Subject: Side table with a tray top

Hello,

We sell low easy chairs through our own shops, and customers keep asking for something to put beside them. We would like a side table whose top lifts off and serves as a tray. You carry coffee in on it, set it down on its stand, and it is a table again.

The surface should be 350 to 450 mm above the floor and offer at least 500 x 350 mm. The whole table has to stay within 720 x 500 mm of floor space. Please keep the tray under 3 kg and the complete table under 5.5 kg.

The tray must come off and go back with two hands, without tools or catches, and nobody should have to look which way round it goes. Once down, it may slip no more than 3 mm in total in any direction. It lives in heated rooms, from 30 to 65% humidity, and must not jam in any season. Wet glasses will stand on it.

It should carry 25 kg in the middle and sag no more than 2 mm. With that load on, it must stand a shove at tray height of 150 N lengthwise or 120 N crosswise without tipping or working loose. People will also pick the stand up by whatever part is nearest, and it must not come apart in their hands.

We ship by parcel, so everything has to pack into a carton of 700 x 500 x 100 mm inside. The customer puts it together at home with one small hand tool, and can take it apart again when moving house.

We expect to sell 500 a year. A furniture workshop will make them in batches of about 50. It will not build press dies or moulds for that quantity, and it has nobody to fit each tray to its own table by hand.

Kind regards

## Design

**1. What the brief comes down to**

Three needs pull against each other: a loose tray that hardly slips, a stand that packs flat, and a stand that is stiff when built. The hardest load is the lengthwise shove. If only one end's feet grip the floor, the two joints at that end take everything: 150 N x 0.38 m / 2 = 28.5 Nm each. Crosswise, the same reasoning gives 120 N x 0.376 m / 2 = 23 Nm in each joint of an end frame.

**2. Two end frames and two long rails**

A fully glued stand would be 427 mm high in a 100 mm carton. Making every joint loose would give the customer eight to build. I glue each pair of legs to a short rail and leave only the long rails loose, which makes four joints.

Packed, the two end frames (30 mm each) stack to 60 mm. The long rails lie flat beside them, brackets up: 385 + 2 x 52 = 489 mm wide and 20 + 45 = 65 mm high. The tray, 23.2 mm with its rim, lies on top and makes it 88 mm.

**3. The legs locate the tray**

A lip or battens under the tray would locate it, but out of sight while it is lowered. Instead the tray has a plain underside and an outline alike both ways round. It lies on the long rails and their brackets, between four leg heads that stand 41 mm above its surface.

- Each end is recessed between two ears, 41 mm wide and projecting 11 mm. Their 35 degree flanks curl round the outer sides of the legs.
- The flanks stop the tray after about 0.6 mm lengthwise and 1.1 mm sideways, each way from centre.
- The legs lean 4 degrees toward each other. The gap at the flanks is therefore about 2 mm at the heads and closes to 0.6 mm at the seat, so the tray finds its own place.
- The lean also spreads the feet. The loaded table resists tipping with 292 N x 0.176 m = 51 Nm, against 46 Nm from the crosswise shove. Upright legs would give about 46 Nm, with nothing in hand.
- The tray overhangs the rails by about 50 mm on each long side. Resting on the rails alone, it would tip when someone leans on its long edge: 25.7 N x 162 / 54 = 77 N would be enough. Two brackets on each long rail therefore carry it to within 9 mm of that edge. The 398 mm between them is room for fingers.

**4. A tray that keeps its size**

Teak suits wet glasses and moves little, about 0.7% across the grain in a year. Even so, a solid teak board would change by 327 x 0.007 = 2.3 mm between the flanks, and the sideways play is 2.2 mm. At 20 mm thick it would also weigh 3.3 kg.

So the core is plywood, 14 mm, with 0.6 mm teak veneer on both faces. Solid teak lippings close the edges. The side lippings are 65 mm wide, so that each ear lies wholly in one piece with its grain running out along the ear. Ears cut in the end lippings would have the grain across them and could split off.

A flat board would have two usable faces, but glasses could slide off it while it is carried. With hot coffee that is too high a price. The upper face therefore has a teak rim all round, 8 mm wide and 8 mm high, which meets a cup above the rounding of its foot.

**5. Slim round legs, rails at two heights**

The legs are 30 mm round where the rails meet them and taper to 23 mm at the foot. Straight 40 mm square legs would add 1.1 kg and take the table to 5.9 kg.

Two joints meet at right angles inside each leg. I set the short rail's top 30 mm above the long rail's, so the dowel holes pass the metal fittings. The tightest place between them leaves 2 mm of wood. The short rails then stand 14 mm above the tray's surface, 6 mm above its rim, and keep things from sliding off its ends.

Each short rail joint has two 8 mm dowels, 26 mm apart: 23 Nm / 26 mm = 880 N a dowel. Over 17 mm of glued length in the leg that is about 2 MPa.

Each bracket is 32 mm wide, with its grain running outward, and hangs on two of the same dowels, side by side 30 mm above its foot. Leaning on the tray's edge tips the empty table at 207 N. All of that on one bracket puts 207 N x 42 / 30 = 290 N on the pair, about 0.4 MPa over 15 mm of glued length in the rail.

**6. A hook that cannot lift out**

Bolts through the legs are the obvious choice. However, a 6.6 mm hole at the upper fixing's height would pass 0.2 mm from a dowel hole, and the heads would show outside. Plain hooks go together easily, but rise when someone lifts the table by a long rail.

I combine a hook with a clamp:

- A 4 mm steel plate in each leg has two keyholes. Two 8 mm studs in the rail's end enter them and drop 10 mm. Load on the tray pushes them further home.
- A cone-point M6 set screw, turned from below with a 3 mm key, bears on the flank of a dimple in each stud and draws it into the rail.
- The stud's conical head sinks 0.85 mm into a countersink in the plate's back, so it cannot rise.
- The set screw sits in a 12 mm steel cross dowel, so no thread depends on end grain.

At 2 Nm the screw pushes with 2 / (0.2 x 0.006) = 1,670 N. After friction I expect about 800 N along the stud. The shove asks for 28.5 Nm / 39.5 mm = 720 N. That lever sets the long rail's height of 52 mm; bending does not, since 25 kg shared by two rails stresses them to about 2 MPa.

The cross dowels lie 50 mm and 28 mm from the rail's end. In line, the lower one would block the key's way to the upper.

**7. Making it in batches of 50**

- **Legs:** solid teak, turned on a CNC lathe, then routed and bored in a fixture. One turned shape serves both hands.
- **Rails:** teak, routed from planed board and bored. The short rails' ends are hollowed to the leg's radius; the long rails' ends stay square and must match in pairs.
- **Brackets:** teak, sawn from planed board and bored. Once they are glued to the long rail, a fixture holds it at its lean while their tops are levelled with its upper edge.
- **Keyhole plates:** S700MC, laser-cut, countersunk from both faces, tumbled and zinc-plated. This needs no die.
- **Studs and cross dowels:** free-cutting steel, turned from bright bar at its own diameter and zinc-plated. Their holes are 0.2 mm larger.
- **Tray:** core and lippings are glued oversize, levelled and veneered. Outline and edges are then routed as one panel, so any tray can fit any stand once the tolerances of both are set. The rim's four strips are glued on last.
- **Bought:** beech dowels 8 x 40, wood screws 3.5 x 25, set screws M6 x 10.

All teak is oiled, with glue faces kept clean.

**8. Order of assembly**

1. Glue the dowels and two legs to each short rail.
2. Screw a keyhole plate into each leg.
3. Glue the dowels and two brackets to each long rail, then fit its cross dowels, studs and set screws.
4. With the set screws slack, hook the end frames on, push the rails down and tighten all eight screws with the table standing. The customer repeats this step at home, and reverses it with the same key to take the table apart.
5. Glue the end lippings, then the side lippings, to the core. Level, veneer and rout, then glue on the rim and oil.
6. Lower the tray in.

**9. Check against the brief**

| Target | Verdict |
|---|---|
| Surface 350 to 450 mm high | Met: 386 mm |
| Surface at least 500 x 350 mm | Met: 556 x 410 mm within the rim |
| Floor space 720 x 500 mm | Met: 640 x 432 mm |
| Tray under 3 kg | Met: 3.93 dm³ x 0.67 = 2.6 kg |
| Table under 5.5 kg | Met: 4.8 kg |
| Two hands, no tools, any way round | Met: lift 56 mm to clear the heads |
| Slip 3 mm in total | 1.2 mm lengthwise and 2.2 mm sideways as drawn, but not shown with tolerances: legs 1 mm further apart lengthwise add 1 / tan 35° = 1.4 mm sideways. Limits for leg spacing, leg diameter and tray outline must be worked out, seasonal movement included |
| No jamming, 30 to 65% humidity | To be tested; the end lippings move 40 x 0.007 = 0.3 mm |
| Wet glasses | Not shown for oiled 0.6 mm veneer on plywood; a water-resistant glue must be specified and the surface tried with standing water |
| 25 kg, 2 mm sag | To be tested at 300 N; estimated there at 0.6 mm, rails included |
| Shoves of 150 and 120 N | Tipping met, lengthwise with 292 N x 0.305 m = 89 against 58 Nm, crosswise by only a tenth (51 against 46 Nm); joints to be tested with one pair of feet stopped |
| Lifted by any part of the stand | Met by shape while the screws are tight; whether they stay tight is to be tested |
| Carton 700 x 500 x 100 mm | Met: 600 x 489 x 88 mm |
| One hand tool | Met: a 3 mm key |

Weak spots:

- Leaning hard on the long edge still tips the empty table, at 47 N x 176 / 40 = 207 N. On the tip of an ear, beyond the brackets, about 170 N lifts the tray. Both stay open: the buyer must be asked how hard people will lean there, and anything above these forces needs a narrower tray. The lean must be tested, because it also twists the long rails in their hooks.
- The rim stops a glass that slides, not one that topples. Its height must still be tried with full cups.
- The keyhole plate is the most stressed piece. I estimate 300 MPa in the worst shove. S355, with a yield of 355 MPa, would leave almost no reserve if the screws work slack. The plate is therefore cut from S700MC, which gives 700 / 300 = 2.3 times the stress but is dearer and harder to countersink.
- With the tray off, the top of each plate and one screw show; with it on, about 4 mm of the plate still does. A 1.8 mm dark line remains where the square rail meets the round leg.

design.py (build123d, millimetres) builds the pieces and their assembly, and ends with product, the parts list, where each made piece names the folder of its shop programs. Its other words: bodies: what moves as one, the first standing still; joins: how the copies of a body hold; joints: a tree, each at 0 in the pose drawn; after: joints that move first; holds_by: the pair that keeps a setting, or hand, or load; order: each copy with the way it comes from, and how far; show: about six seconds of the product at work; comes_out: pulls right out; carries: the load of its use; yearly: how many are made in a year; spec: the ratings, loads, sizes and flows of such a product; turn: leaves its place by turning; aside: pushed off its place meanwhile.

FILE: design.py
"""Teak side table: a knock-down frame and a lift-off tray top."""
import math
from functools import cache

from build123d import *


# Stance. Heights named _AT are measured up a leg's axis from its foot.
LEG_SPAN = 610
FOOT_SPAN = 362
SPLAY = 4  # the legs of each end frame lean toward each other

# Legs
LEG_L = 428
LEG_D = 30
FOOT_D = 23
FOOT_R = 7
TAPER_AT = 315

# Rails
RAIL_T = 20
LONG_H = 52
LONG_R = 3
LONG_TOP_AT = 371
SHORT_H = 48
SHORT_R = 6
SHORT_MID_AT = 377

# Dowel joints of the end frames, square to the legs
DOWEL_D = 8
DOWEL_L = 40
DOWEL_CHAMFER = 1
DOWEL_FLUTES = 16
DOWEL_FLUTE_R = 0.4
DOWEL_IN_LEG = 17
DOWELS_AT = (366, 392)
GLUE_ROOM = 1.5

# Brackets on the long rails' outer faces, heights from the rail's middle
BRACKET_AT = 215  # clear of the studs' holes, with room for fingers between the two
BRACKET_W = 32
BRACKET_REACH = 45
BRACKET_FOOT = -20
BRACKET_NOSE = 12
BRACKET_DOWELS = (-8, 8)
BRACKET_DOWELS_Z = 10
BRACKET_DOWEL_IN_RAIL = 15

# Keyhole plate, heights from the top of the long rail
PLATE_W = 14
PLATE_T = 4
PLATE_SUNK = 2  # its corners lie within the leg's round, where the top cannot reach them
PLATE_SCREWS = (13, -20, -47)  # one on each side of every keyhole
PLATE_L = PLATE_SCREWS[0] - PLATE_SCREWS[-1] + PLATE_W
PLATE_MID = (PLATE_SCREWS[0] + PLATE_SCREWS[-1]) / 2
STUD_PITCH = 27
STUDS = (-(LONG_H - STUD_PITCH) / 2, -(LONG_H + STUD_PITCH) / 2)
DROP = 10  # from a keyhole's mouth to its seat
MOUTH_D = 8.5
SLOT_W = 5.3
SEAT_D = 7  # a countersink in the back: a head that is drawn into it cannot rise in the slot
LEAD_D = 10.5  # a countersink in the back of each mouth: it draws the head of a slack stud out behind the slot
SINK = 0.2  # the screws' heads lie below the face on which the rail slides

# Recess for the plate and the rail's end, and room for the studs' heads behind it
RECESS_PLAY = 1
POCKET_W = 9
POCKET_DEPTH = 3

# Countersunk wood screws, 3.5 mm with 90 degree heads
SCREW_D = 3.5
HEAD_D = 7
SCREW_L = 25
DRIVE_W = 0.8
CLEAR_D = 3.8
PILOT_D = 2.5
PILOT_ROOM = 0.7

# Studs: each slides in the rail's end, where the cone of a set screw bears in its dimple and draws it tight
STUD_D = 8
NECK_D = 5
STUD_HEAD_H = 2.5
REACHES = (50, 28)  # from the rail's end to the cross dowels of the upper and the lower stud
STUD_TAIL = 8
TAIL_ROOM = 0.5  # the hole's floor stops a slack stud while its head still reaches the mouth's countersink
DIMPLE_D = 7
DIMPLE_PILOT_D = 2
DRAW = 1
RELEASE = 1.5  # a slack stud comes out so far, and its head leaves the seat
CHAMFER = 0.5
FIT = 0.2  # studs and cross dowels are bright bar in drilled holes

# Cross dowels, bored in from the rail's underside, with ISO 4027 M6 x 10 set screws
CROSS_D = 12
CROSS_ABOVE = 7
CROSS_BELOW = 12
SET_D = 6
SET_PITCH = 1
SET_L = 10
SET_TIP_D = 1.5
KEY_AF = 3
KEY_DEPTH = 3.5

# Tray top
TOP_PLAY = 1  # between each recessed end and the legs
TOP_L = LEG_SPAN - LEG_D - 2 * TOP_PLAY
TOP_W = 432
EAR_L = 11
EAR_W = 41  # the flanks meet the round of the legs after about 1 mm of slip, along or across
EAR_SLOPE = 35
EAR_BLEND = 20
CORNER_R = 10

# Build-up of the top: a plywood core is lipped oversize, levelled, veneered, and then cut to shape as one
CORE_T = 14  # levelled from 15 mm plywood
VENEER_T = 0.6
TOP_T = CORE_T + 2 * VENEER_T
EDGE_R = 3
SIDE_LIP_W = 65
END_LIP_W = 20
CORE_L = TOP_L - 2 * END_LIP_W
CORE_W = TOP_W - 2 * SIDE_LIP_W
GROOVE_W = 5
GROOVE_DEPTH = 9
TONGUE_T = GROOVE_W - 0.2
TONGUE_W = GROOVE_DEPTH - 1
SIDE_TONGUE_L = CORE_L - 2 * TONGUE_W - 1  # located between the end lippings' tongues
TONGUE_ROOT_R = 10

# Rim, glued to the upper face just inside its rounded edge
RIM_W = 8
RIM_H = 8
RIM_R = 2

ASIDE = (187, 360)
ASIDE_TURN = -15
ASIDE_LEAN = 9
CARRY_ROOM = 200  # above its seat, to swing it clear of the leg heads
TRAVEL = 70  # of each piece on its way in

# Worked out from the stance
SIN, COS = math.sin(math.radians(SPLAY)), math.cos(math.radians(SPLAY))
FOOT_Z = FOOT_R * (1 - COS) + (FOOT_D / 2 - FOOT_R) * SIN
LONG_L = LEG_SPAN - LEG_D + 2 * PLATE_SUNK
SHORT_SPAN = FOOT_SPAN - 2 * SHORT_MID_AT * SIN
SHORT_Z = FOOT_Z + SHORT_MID_AT * COS
SEAT_Z = FOOT_Z + (LONG_TOP_AT - LONG_R) * COS + (RAIL_T / 2 - LONG_R) * SIN + LONG_R
BRACKET_TOP = (SEAT_Z - FOOT_Z - RAIL_T / 2 * SIN) / COS - LONG_TOP_AT + LONG_H / 2  # at the rail's face
LEG_DOWEL_DEPTH = DOWEL_IN_LEG + GLUE_ROOM
RAIL_DOWEL_DEPTH = DOWEL_L - DOWEL_IN_LEG + GLUE_ROOM
LEG_PILOT_DEPTH = SCREW_L - PLATE_T + PILOT_ROOM
STUD_DEPTHS = [reach + STUD_TAIL + TAIL_ROOM for reach in REACHES]
CROSS_DEPTHS = [LONG_H + z + CROSS_ABOVE for z in STUDS]
NECK_L = RELEASE + PLATE_T - (SEAT_D - NECK_D) / 2
STUD_OUT = NECK_L - RELEASE + STUD_HEAD_H
SET_TIP = (STUD_D - DIMPLE_D + SET_TIP_D) / 2 + DRAW  # below the stud's axis

# The top's outline, anticlockwise (x, y, radius): each recessed end lies between two ears that curl round the legs
EAR_X, EAR_Y = TOP_L / 2 + EAR_L, TOP_W / 2 - EAR_W
EAR = [(TOP_L / 2, EAR_Y - EAR_L / math.tan(math.radians(EAR_SLOPE)), EAR_BLEND), (EAR_X, EAR_Y, EAR_BLEND), (EAR_X, TOP_W / 2, CORNER_R)]
TOP_SIDE = EAR + [(-x, y, r) for x, y, r in reversed(EAR)]
TOP_CORNERS = TOP_SIDE + [(-x, -y, r) for x, y, r in TOP_SIDE]

# The plate's face on a leg: x across, y up the leg from the top of the long rail
PLATE_FACE = Plane((LEG_D / 2 - PLATE_SUNK, 0, LONG_TOP_AT), x_dir=(0, 1, 0), z_dir=(1, 0, 0))
SEATS = [Pos(0, y, -PLATE_T) * Rot(180, 0, 0) for y in STUDS]
MOUTHS = [Pos(0, DROP, 0) * seat for seat in SEATS]
DRAWS = [(end, n) for end in (-1, 1) for n in (0, 1)]  # the four studs of a long rail


def leg(side):
    """The plate lies toward +x, the short rail toward side * y."""
    with BuildPart() as part:
        with BuildSketch(Plane.XZ) as profile:
            with BuildLine():
                Polyline((0, LEG_L), (0, 0), (FOOT_D / 2, 0), (LEG_D / 2, TAPER_AT), (LEG_D / 2, LEG_L - LEG_D / 2))
                RadiusArc((LEG_D / 2, LEG_L - LEG_D / 2), (0, LEG_L), -LEG_D / 2)
            make_face()
            fillet(profile.vertices().sort_by_distance((FOOT_D / 2, 0, 0))[0], FOOT_R)
        revolve(axis=Axis.Z)
        with BuildSketch(PLATE_FACE), Locations((0, PLATE_MID)):
            SlotOverall(PLATE_L + RECESS_PLAY, PLATE_W + RECESS_PLAY, rotation=90)
        extrude(amount=PLATE_T, both=True, mode=Mode.SUBTRACT)
        with BuildSketch(PLATE_FACE):  # a flat, level with the plate, lets the rail's square end in
            Rectangle(RAIL_T, LONG_H + RECESS_PLAY, align=(Align.CENTER, Align.MAX))
        extrude(amount=PLATE_SUNK, mode=Mode.SUBTRACT)
        with BuildSketch(PLATE_FACE.offset(-PLATE_T)), Locations([(0, y + DROP / 2) for y in STUDS]):
            SlotCenterToCenter(DROP, POCKET_W, rotation=90)
        extrude(amount=-POCKET_DEPTH, mode=Mode.SUBTRACT)
        with Locations(PLATE_FACE.offset(-PLATE_T)), Locations([(0, y) for y in PLATE_SCREWS]):
            Hole(PILOT_D / 2, LEG_PILOT_DEPTH)
        with Locations([Plane((0, side * LEG_D / 2, z), z_dir=(0, side, 0)) for z in DOWELS_AT]):
            Hole(DOWEL_D / 2, LEG_DOWEL_DEPTH)
    return part.part


def make_left_leg():
    return leg(1)


def make_right_leg():
    return leg(-1)


def leg_axis(end):
    """Where a leg crosses the short rail's middle: z up the leg."""
    return Pos(end * SHORT_SPAN / 2, 0, 0) * Rot(0, -end * SPLAY, 0)


def dowel_mouths(end):
    """The dowel holes in one end of the short rail: z out of the hole."""
    return [leg_axis(end) * Pos(-end * LEG_D / 2, 0, z - SHORT_MID_AT) * Rot(0, end * 90, 0) for z in DOWELS_AT]


def make_short_rail():
    with BuildPart() as part:
        with BuildSketch(Plane.YZ):
            RectangleRounded(RAIL_T, SHORT_H, SHORT_R)
        extrude(amount=SHORT_SPAN / 2, both=True)
        with Locations(leg_axis(-1), leg_axis(1)):  # ends hollowed to the legs
            Cylinder(LEG_D / 2, 2 * SHORT_H, rotation=(0, 0, 90), mode=Mode.SUBTRACT)
        with Locations(dowel_mouths(-1) + dowel_mouths(1)):
            Hole(DOWEL_D / 2, RAIL_DOWEL_DEPTH)
    return part.part


def stud_mouth(end, n):
    """The hole for the upper (0) or lower (1) stud in one end of the long rail: z out of the hole, x downward."""
    return Plane((end * LONG_L / 2, 0, LONG_H / 2 + STUDS[n]), x_dir=(0, 0, -1), z_dir=(end, 0, 0)).location


def crossing(end, n):
    """Where that stud passes through its cross dowel."""
    return Pos(end * (LONG_L / 2 - REACHES[n]), 0, LONG_H / 2 + STUDS[n])


def bracket_mouths(end):
    """The dowel holes for one bracket in the long rail's outer face: z out of the hole."""
    return [Plane((end * BRACKET_AT + x, RAIL_T / 2, BRACKET_DOWELS_Z), z_dir=(0, 1, 0)).location for x in BRACKET_DOWELS]


def make_long_rail():
    with BuildPart() as part:
        with BuildSketch(Plane.YZ):
            RectangleRounded(RAIL_T, LONG_H, LONG_R)
        extrude(amount=LONG_L / 2, both=True)
        for end, n in DRAWS:
            with Locations(Plane((crossing(end, n).position.X, 0, -LONG_H / 2), z_dir=(0, 0, -1))):
                Hole((CROSS_D + FIT) / 2, CROSS_DEPTHS[n])
            with Locations(stud_mouth(end, n)):
                Hole((STUD_D + FIT) / 2, STUD_DEPTHS[n])
        with Locations(bracket_mouths(-1) + bracket_mouths(1)):
            Hole(DOWEL_D / 2, BRACKET_DOWEL_IN_RAIL + GLUE_ROOM)
    return part.part


def make_bracket():
    """Its glue face is y = 0, with the rail's middle at z = 0. Its top lies level under the tray."""
    nose = BRACKET_TOP - BRACKET_REACH * SIN / COS
    with BuildPart() as part:
        with BuildSketch(Plane.YZ):
            Polygon((0, BRACKET_TOP), (0, BRACKET_FOOT), (BRACKET_REACH, nose - BRACKET_NOSE), (BRACKET_REACH, nose), align=None)
        extrude(amount=BRACKET_W / 2, both=True)
        fillet(part.faces().sort_by(Axis.Y)[-1].edges(), LONG_R)
        with Locations([Plane((x, 0, BRACKET_DOWELS_Z), z_dir=(0, -1, 0)) for x in BRACKET_DOWELS]):
            Hole(DOWEL_D / 2, DOWEL_L - BRACKET_DOWEL_IN_RAIL + GLUE_ROOM)
    return part.part


def make_keyhole_plate():
    """Its face is z = 0."""
    with BuildPart() as part:
        with BuildSketch():
            with Locations((0, PLATE_MID)):
                SlotOverall(PLATE_L, PLATE_W, rotation=90)
            with Locations([(0, y + DROP / 2) for y in STUDS]):
                SlotCenterToCenter(DROP, SLOT_W, rotation=90, mode=Mode.SUBTRACT)
        extrude(amount=-PLATE_T)
        with Locations(MOUTHS):
            CounterSinkHole(MOUTH_D / 2, LEAD_D / 2, counter_sink_angle=90)
        with Locations(SEATS):
            CounterSinkHole(SLOT_W / 2, SEAT_D / 2, counter_sink_angle=90)
        with Locations([(0, y) for y in PLATE_SCREWS]):
            CounterSinkHole(CLEAR_D / 2, HEAD_D / 2 + SINK, counter_sink_angle=90)
    return part.part


def dimple(reach):
    """Lies nearer the head than the set screw does, so that the cone bears on its far flank."""
    return Pos(STUD_D / 2, 0, DRAW - reach) * Rot(0, 90, 0)


def stud(reach):
    """The rail's end is z = 0."""
    r, neck, cone = STUD_D / 2, NECK_D / 2, NECK_L - RELEASE
    with BuildPart() as part:
        with BuildSketch(Plane.XZ):
            Polygon((0, STUD_OUT), (0, -reach - STUD_TAIL), (r, -reach - STUD_TAIL), (r, -RELEASE), (neck, -RELEASE),
                    (neck, cone), (r, cone + r - neck), (r, STUD_OUT), align=None)
        revolve(axis=Axis.Z)
        rims = part.edges().filter_by(GeomType.CIRCLE).sort_by(Axis.Z)
        chamfer([rims[0], rims[-1]], CHAMFER)
        with Locations(dimple(reach)):
            CounterSinkHole(DIMPLE_PILOT_D / 2, DIMPLE_D / 2, STUD_D / 2, counter_sink_angle=90)
    return part.part


def make_long_stud():
    return stud(REACHES[0])


def make_stud():
    return stud(REACHES[1])


def make_cross_dowel():
    """The stud passes along x; the set screw's thread comes up from below."""
    with BuildPart() as part:
        with BuildSketch(Plane.XY.offset(-CROSS_BELOW)):
            Circle(CROSS_D / 2)
        extrude(amount=CROSS_BELOW + CROSS_ABOVE)
        chamfer(part.edges().filter_by(GeomType.CIRCLE), CHAMFER)
        with Locations(Plane.YZ):
            Hole((STUD_D + FIT) / 2)
        Cylinder(SET_D / 2, CROSS_BELOW, align=(Align.CENTER, Align.CENTER, Align.MAX), mode=Mode.SUBTRACT)
    return part.part


def make_set_screw():
    """Its tip is z = 0."""
    r, tip = SET_D / 2, SET_TIP_D / 2
    with BuildPart() as part:
        with BuildSketch(Plane.XZ):
            Polygon((0, 0), (0, -SET_L), (r, -SET_L), (r, tip - r), (tip, 0), align=None)
        revolve(axis=Axis.Z)
        with BuildSketch(Plane.XY.offset(-SET_L)):
            RegularPolygon(KEY_AF / 2, 6, major_radius=False)
        extrude(amount=KEY_DEPTH, mode=Mode.SUBTRACT)
    return part.part


@cache
def top_shape():
    """The pressed panel as routed; lippings and veneers are what this leaves of them."""
    with BuildPart() as part:
        with BuildSketch() as outline:
            Polygon([(x, y) for x, y, _ in TOP_CORNERS], align=None)
            for x, y, radius in TOP_CORNERS:
                fillet(outline.vertices().sort_by_distance((x, y, 0))[0], radius)
        extrude(amount=TOP_T / 2, both=True)
        levels = part.edges().group_by(Axis.Z)
        fillet(levels[0] + levels[-1], EDGE_R)
    return part.part


def make_core():
    with BuildPart() as part:
        Box(CORE_L, CORE_W, CORE_T)
        with BuildSketch():
            Rectangle(CORE_L, CORE_W)
            Rectangle(CORE_L - 2 * GROOVE_DEPTH, CORE_W - 2 * GROOVE_DEPTH, mode=Mode.SUBTRACT)
        extrude(amount=GROOVE_W / 2, both=True, mode=Mode.SUBTRACT)
    return part.part


def make_side_lipping():
    """Carries two ears along its grain. Its glue face is y = 0."""
    with BuildPart() as part:
        with Locations((0, -CORE_W / 2)):
            add(top_shape())
        Box(2 * TOP_L, TOP_W, CORE_T, align=(Align.CENTER, Align.MIN, Align.CENTER), mode=Mode.INTERSECT)
        with BuildSketch():
            Rectangle(SIDE_TONGUE_L, TONGUE_W, align=(Align.CENTER, Align.MAX))
            with Locations([(end * SIDE_TONGUE_L / 2, -TONGUE_ROOT_R) for end in (-1, 1)]):
                Circle(TONGUE_ROOT_R, mode=Mode.SUBTRACT)  # stops short of the end lippings' tongues
        extrude(amount=TONGUE_T / 2, both=True)
    return part.part


def make_end_lipping():
    """Lies between the side lippings. Its glue face is y = 0."""
    with BuildPart() as part:
        with Locations((0, -CORE_L / 2)):
            add(top_shape(), rotation=(0, 0, 90))
        Box(CORE_W, TOP_W, CORE_T, align=(Align.CENTER, Align.MIN, Align.CENTER), mode=Mode.INTERSECT)
        Box(CORE_W, TONGUE_W, TONGUE_T, align=(Align.CENTER, Align.MAX, Align.CENTER))
    return part.part


def make_veneer():
    """Its glue face is z = 0; its rim runs out into the lippings' rounded edge."""
    with BuildPart() as part:
        with Locations((0, 0, -CORE_T / 2)):
            add(top_shape())
        split(bisect_by=Plane.XY)
    return part.part


def rim(length):
    """Its glue face is z = 0; its outer side is y = 0."""
    with BuildPart() as part:
        Box(length, RIM_W, RIM_H, align=(Align.CENTER, Align.MAX, Align.MIN))
        fillet(part.edges().filter_by(Axis.X).group_by(Axis.Z)[-1], RIM_R)
    return part.part


def make_side_rim():
    return rim(TOP_L - 2 * EDGE_R)


def make_end_rim():
    """Lies between the side rims."""
    return rim(TOP_W - 2 * EDGE_R - 2 * RIM_W)


def make_dowel():
    with BuildPart() as part:
        Cylinder(DOWEL_D / 2, DOWEL_L)
        chamfer(part.edges().filter_by(GeomType.CIRCLE), DOWEL_CHAMFER)
        with PolarLocations(DOWEL_D / 2, DOWEL_FLUTES, 180 / DOWEL_FLUTES):
            Cylinder(DOWEL_FLUTE_R, DOWEL_L, mode=Mode.SUBTRACT)
    return part.part


def make_plate_screw():
    r, point = SCREW_D / 2, 1.2 * SCREW_D
    with BuildPart() as part:
        with BuildSketch(Plane.XZ):
            Polygon((0, 0), (0, -SCREW_L), (r, point - SCREW_L), (r, r - HEAD_D / 2), (HEAD_D / 2, 0), align=None)
        revolve(axis=Axis.Z)
        Box(DRIVE_W, HEAD_D, 2 * DRIVE_W, mode=Mode.SUBTRACT)
    return part.part


def leaning(x, side):
    """On the line of the front (-1) or back (1) feet, z up the legs."""
    return Pos(x, side * FOOT_SPAN / 2, FOOT_Z) * Rot(side * SPLAY, 0, 0)


def leg_place(end, side):
    return leaning(end * LEG_SPAN / 2, side) * Rot(0, 0, 90 + 90 * end)


CORNERS = [(-1, -1), (-1, 1), (1, 1), (1, -1)]
PLATES = [leg_place(*corner) * PLATE_FACE.location for corner in CORNERS]
LONG_RAILS = [leaning(0, side) * Pos(0, 0, LONG_TOP_AT - LONG_H / 2) * Rot(0, 0, 90 - 90 * side) for side in (-1, 1)]  # y outward
SHORT_RAILS = [Pos(end * LEG_SPAN / 2, 0, SHORT_Z) * Rot(0, 0, 90) for end in (-1, 1)]
# The end frames' eight dowels, then the brackets' eight
DOWELS = [place * mouth * Pos(0, 0, DOWEL_IN_LEG - DOWEL_L / 2) for place in SHORT_RAILS for mouth in dowel_mouths(-1) + dowel_mouths(1)]
DOWELS += [place * mouth * Pos(0, 0, DOWEL_L / 2 - BRACKET_DOWEL_IN_RAIL) for place in LONG_RAILS for mouth in bracket_mouths(-1) + bracket_mouths(1)]

SEATED = Pos(0, 0, SEAT_Z + TOP_T / 2)
LEAN = math.radians(ASIDE_LEAN)
EAR_Z = (TOP_T / 2 - EDGE_R) * math.sin(LEAN) + EDGE_R * (1 - math.cos(LEAN))
TOP = Pos(*ASIDE, EAR_Z) * Rot(0, 0, ASIDE_TURN) * Rot(90 - ASIDE_LEAN, 0, 0) * Rot(0, 0, 90) * Pos(EAR_X, 0, 0)

if __name__ == "__main__":
    left_leg, right_leg, short_rail, long_rail = make_left_leg(), make_right_leg(), make_short_rail(), make_long_rail()
    plate, dowel, screw = make_keyhole_plate(), make_dowel(), make_plate_screw()
    long_stud, short_stud, cross_dowel, set_screw = make_long_stud(), make_stud(), make_cross_dowel(), make_set_screw()
    side_lipping, end_lipping, veneer = make_side_lipping(), make_end_lipping(), make_veneer()
    bracket, side_rim, end_rim = make_bracket(), make_side_rim(), make_end_rim()
    assembly = Compound(children=[
        *[leg_place(*corner) * left_leg for corner in CORNERS[0::2]],  # Left leg
        *[leg_place(*corner) * right_leg for corner in CORNERS[1::2]],  # Right leg
        *[place * short_rail for place in SHORT_RAILS],  # Short rail
        *[place * long_rail for place in LONG_RAILS],  # Long rail
        *[place * Pos(end * BRACKET_AT, RAIL_T / 2, 0) * bracket for place in LONG_RAILS for end in (-1, 1)],  # Bracket
        *[place * dowel for place in DOWELS],  # Dowel
        *[place * plate for place in PLATES],  # Keyhole plate
        *[place * Pos(0, y, -SINK) * screw for place in PLATES for y in PLATE_SCREWS],  # Plate screw
        *[place * stud_mouth(end, 0) * long_stud for place in LONG_RAILS for end in (-1, 1)],  # Long stud
        *[place * stud_mouth(end, 1) * short_stud for place in LONG_RAILS for end in (-1, 1)],  # Stud
        *[place * crossing(*draw) * cross_dowel for place in LONG_RAILS for draw in DRAWS],  # Cross dowel
        *[place * crossing(*draw) * Pos(0, 0, -SET_TIP) * set_screw for place in LONG_RAILS for draw in DRAWS],  # Set screw
        TOP * make_core(),  # Core-1
        *[TOP * Rot(0, 0, turn) * Pos(0, CORE_W / 2, 0) * side_lipping for turn in (0, 180)],  # Side lipping
        *[TOP * Rot(0, 0, turn) * Pos(0, CORE_L / 2, 0) * end_lipping for turn in (-90, 90)],  # End lipping
        *[TOP * Rot(turn, 0, 0) * Pos(0, 0, CORE_T / 2) * veneer for turn in (0, 180)],  # Veneer
        *[TOP * Rot(0, 0, turn) * Pos(0, TOP_W / 2 - EDGE_R, TOP_T / 2) * side_rim for turn in (0, 180)],  # Side rim
        *[TOP * Rot(0, 0, turn) * Pos(0, TOP_L / 2 - EDGE_R, TOP_T / 2) * end_rim for turn in (-90, 90)],  # End rim
    ])


def way(place, *direction):
    """A direction of a piece, as it lies in the product."""
    return (place * Pos(*direction)).position - place.position


def carry(start, end):
    """Takes a piece from start to end by one swing and one plumb move: pivot, axis, degrees, rise."""
    move, x, y = end * start.inverse(), Vector(1, 0, 0), Vector(0, 1, 0)
    axis = (way(move, *x) - x).cross(way(move, *y) - y).normalized()
    across = axis.cross(x)
    swung = way(move, *across)
    angle = math.atan2(axis.dot(across.cross(swung)), across.dot(swung))
    shift = end.position - start.position
    rise = shift.dot(axis) / axis.Z
    chord = shift - Vector(0, 0, rise)
    pivot = start.position + chord / 2 + axis.cross(chord) / (2 * math.tan(angle / 2))
    return list(pivot), list(axis), math.degrees(angle), rise


PIVOT, SWING_AXIS, SWING, RISE = carry(TOP, SEATED)
CARRY = RISE + CARRY_ROOM

PANEL = ["Core-1", "Side lipping-1", "Side lipping-2", "End lipping-1", "End lipping-2"]
VENEERS = ["Veneer-1", "Veneer-2"]
RIMS = ["Side rim-1", "Side rim-2", "End rim-1", "End rim-2"]
# Each bracket, its long rail and its two dowels
BRACKET_JOINTS = [(f"Bracket-{k}", (k + 1) // 2, (2 * k + 7, 2 * k + 8)) for k in (1, 2, 3, 4)]
# At each of the corners: its leg, its short rail, that rail's end and the two dowels there
LEG_JOINTS = [("Left leg-1", 1, -1, (1, 2)), ("Right leg-1", 1, 1, (3, 4)), ("Left leg-2", 2, 1, (7, 8)), ("Right leg-2", 2, -1, (5, 6))]


def put(copy, place, direction=(0, 0, 1)):
    return {"put": [copy], "from": list(way(place, *direction)), "travel": TRAVEL}


def end_frame(n):
    steps = [{"put": [f"Short rail-{n}"]}]
    for k, (name, rail, end, dowels) in enumerate(LEG_JOINTS):
        if rail == n:
            mouth = SHORT_RAILS[n - 1] * dowel_mouths(end)[0]
            steps += [*(put(f"Dowel-{d}", mouth) for d in dowels), put(name, mouth), put(f"Keyhole plate-{k + 1}", PLATES[k])]
            steps += [put(f"Plate screw-{3 * k + s}", PLATES[k]) for s in (1, 2, 3)]
    return {"group": f"end frame {n}", "steps": steps}


def studded_rail(n):
    place, steps = LONG_RAILS[n - 1], [{"put": [f"Long rail-{n}"]}]
    for name, rail, dowels in BRACKET_JOINTS:
        if rail == n:
            steps += [put(copy, place, (0, 1, 0)) for copy in (*(f"Dowel-{d}" for d in dowels), name)]
    for k, (end, level) in enumerate(DRAWS, 4 * n - 3):
        steps += [put(f"Cross dowel-{k}", place, (0, 0, -1)), put(f"{('Long stud', 'Stud')[level]}-{(k + 1) // 2}", place, (end, 0, 0)),
                  put(f"Set screw-{k}", place, (0, 0, -1))]
    return {"group": f"long rail {n}", "steps": steps}


# Both long rails with their fittings, from their seats up to the keyholes' mouths
RAISED = {step["put"][0]: list(way(LONG_RAILS[n - 1], 0, 0, DROP)) for n in (1, 2) for step in studded_rail(n)["steps"]}


def steel(folder, material="free-cutting steel 11SMnPb30"):
    return {"folder": folder, "material": material, "finish": "zinc steel"}


def teak(folder):
    return {"folder": folder, "material": "teak", "finish": "teak"}


product = {
    "name": "Teak side table with lift-off tray top",
    "yearly": 500,

    "pieces": {
        "Left leg": teak("left_leg"),
        "Right leg": teak("right_leg"),
        "Short rail": teak("short_rail"),
        "Long rail": teak("long_rail"),
        "Bracket": teak("bracket"),
        "Keyhole plate": steel("keyhole_plate", "structural steel S700MC"),
        "Long stud": steel("long_stud"),
        "Stud": steel("stud"),
        "Cross dowel": steel("cross_dowel"),
        "Core": {"folder": "core", "material": "plywood", "finish": "plywood"},
        "Side lipping": teak("side_lipping"),
        "End lipping": teak("end_lipping"),
        "Veneer": teak("veneer"),
        "Side rim": teak("side_rim"),
        "End rim": teak("end_rim"),
        "Dowel": {"bought": f"wood dowel {DOWEL_D} x {DOWEL_L}, beech, fluted", "material": "beech", "finish": "beech", "grams": 1.3},
        "Plate screw": {"bought": f"WOOD {SCREW_D}x{SCREW_L}"},
        "Set screw": {"bought": f"cone-point set screw M{SET_D} x {SET_L}, ISO 4027", "material": "steel", "finish": "blackened steel", "grams": 1.3,
                      "threads": [{"male": True, "d": SET_D, "pitch": SET_PITCH, "from": [0, 0, -SET_L], "to": [0, 0, (SET_TIP_D - SET_D) / 2]}]},
    },
    # The long rails are not glued to the legs: their set screws draw them tight to the plates, and are slackened for shipping
    "bodies": {"frame": [], "top": PANEL + VENEERS + RIMS},
    "joins": [
        *[[name, f"Short rail-{rail}", "glue"] for name, rail, _, _ in LEG_JOINTS],
        *[[f"Dowel-{d}", other, "glue"] for name, rail, _, dowels in LEG_JOINTS for d in dowels for other in (name, f"Short rail-{rail}")],
        *[[name, f"Long rail-{rail}", "glue"] for name, rail, _ in BRACKET_JOINTS],
        *[[f"Dowel-{d}", other, "glue"] for name, rail, dowels in BRACKET_JOINTS for d in dowels for other in (name, f"Long rail-{rail}")],
        *[[lipping, "Core-1", "glue"] for lipping in PANEL[1:]],
        *[[side, end, "glue"] for side in PANEL[1:3] for end in PANEL[3:]],
        *[[veneer, other, "glue"] for veneer in VENEERS for other in PANEL],
        *[[strip, "Veneer-1", "glue"] for strip in RIMS],
        *[[side, end, "glue"] for side in RIMS[:2] for end in RIMS[2:]],
    ],
    "joints": [{"name": "tray", "type": "turn-slide", "on": "frame", "moves": "top", "at": PIVOT, "axis": [0, 0, 1], "about": SWING_AXIS,
                "range": {"slide": [0, CARRY], "turn": [SWING, 0]}, "after": {"tray.slide": CARRY}, "comes_out": True, "holds_by": "hand"}],
    "order": [
        end_frame(1), end_frame(2), studded_rail(1), studded_rail(2),
        {"put": ["@long rail 1", "@long rail 2"]},
        # With the set screws slack, each end frame goes over the studs' heads and hooks home; then the screws are tightened
        *[{"put": [f"@end frame {n}"], "from": [end, 0, 0], "travel": TRAVEL, "aside": RAISED} for n, end in ((1, -1), (2, 1))],
        {"group": "top", "steps": [
            {"put": ["Core-1"]},
            put("End lipping-1", TOP, (1, 0, 0)), put("End lipping-2", TOP, (-1, 0, 0)),
            put("Side lipping-1", TOP, (0, 1, 0)), put("Side lipping-2", TOP, (0, -1, 0)),  # then both faces are levelled
            put("Veneer-1", TOP), put("Veneer-2", TOP, (0, 0, -1)),  # then outline and edge are routed
            *(put(strip, TOP) for strip in RIMS)]},
        {"put": ["@top"], "from": [0, 0, 1], "travel": CARRY_ROOM},
    ],
    "show": [
        {"move": {"tray.slide": CARRY}, "seconds": 1.5},
        {"move": {"tray.turn": SWING}, "seconds": 2},
        {"move": {"tray.slide": RISE}, "seconds": 1.5},
        {"move": {"tray.slide": RISE}, "seconds": 1},
    ],
    "carries": [{"on": ["Long rail-1", "Long rail-2"], "newtons": 300}],
    "spec": {"grams": 4800, "loads": [  # a push on the loaded table, lengthwise and crosswise
        {"on": "Short rail-1", "newtons": 200, "way": [1, 0, 0]},
        {"on": "Long rail-1", "newtons": 150, "way": [0, 1, 0]}]},
}
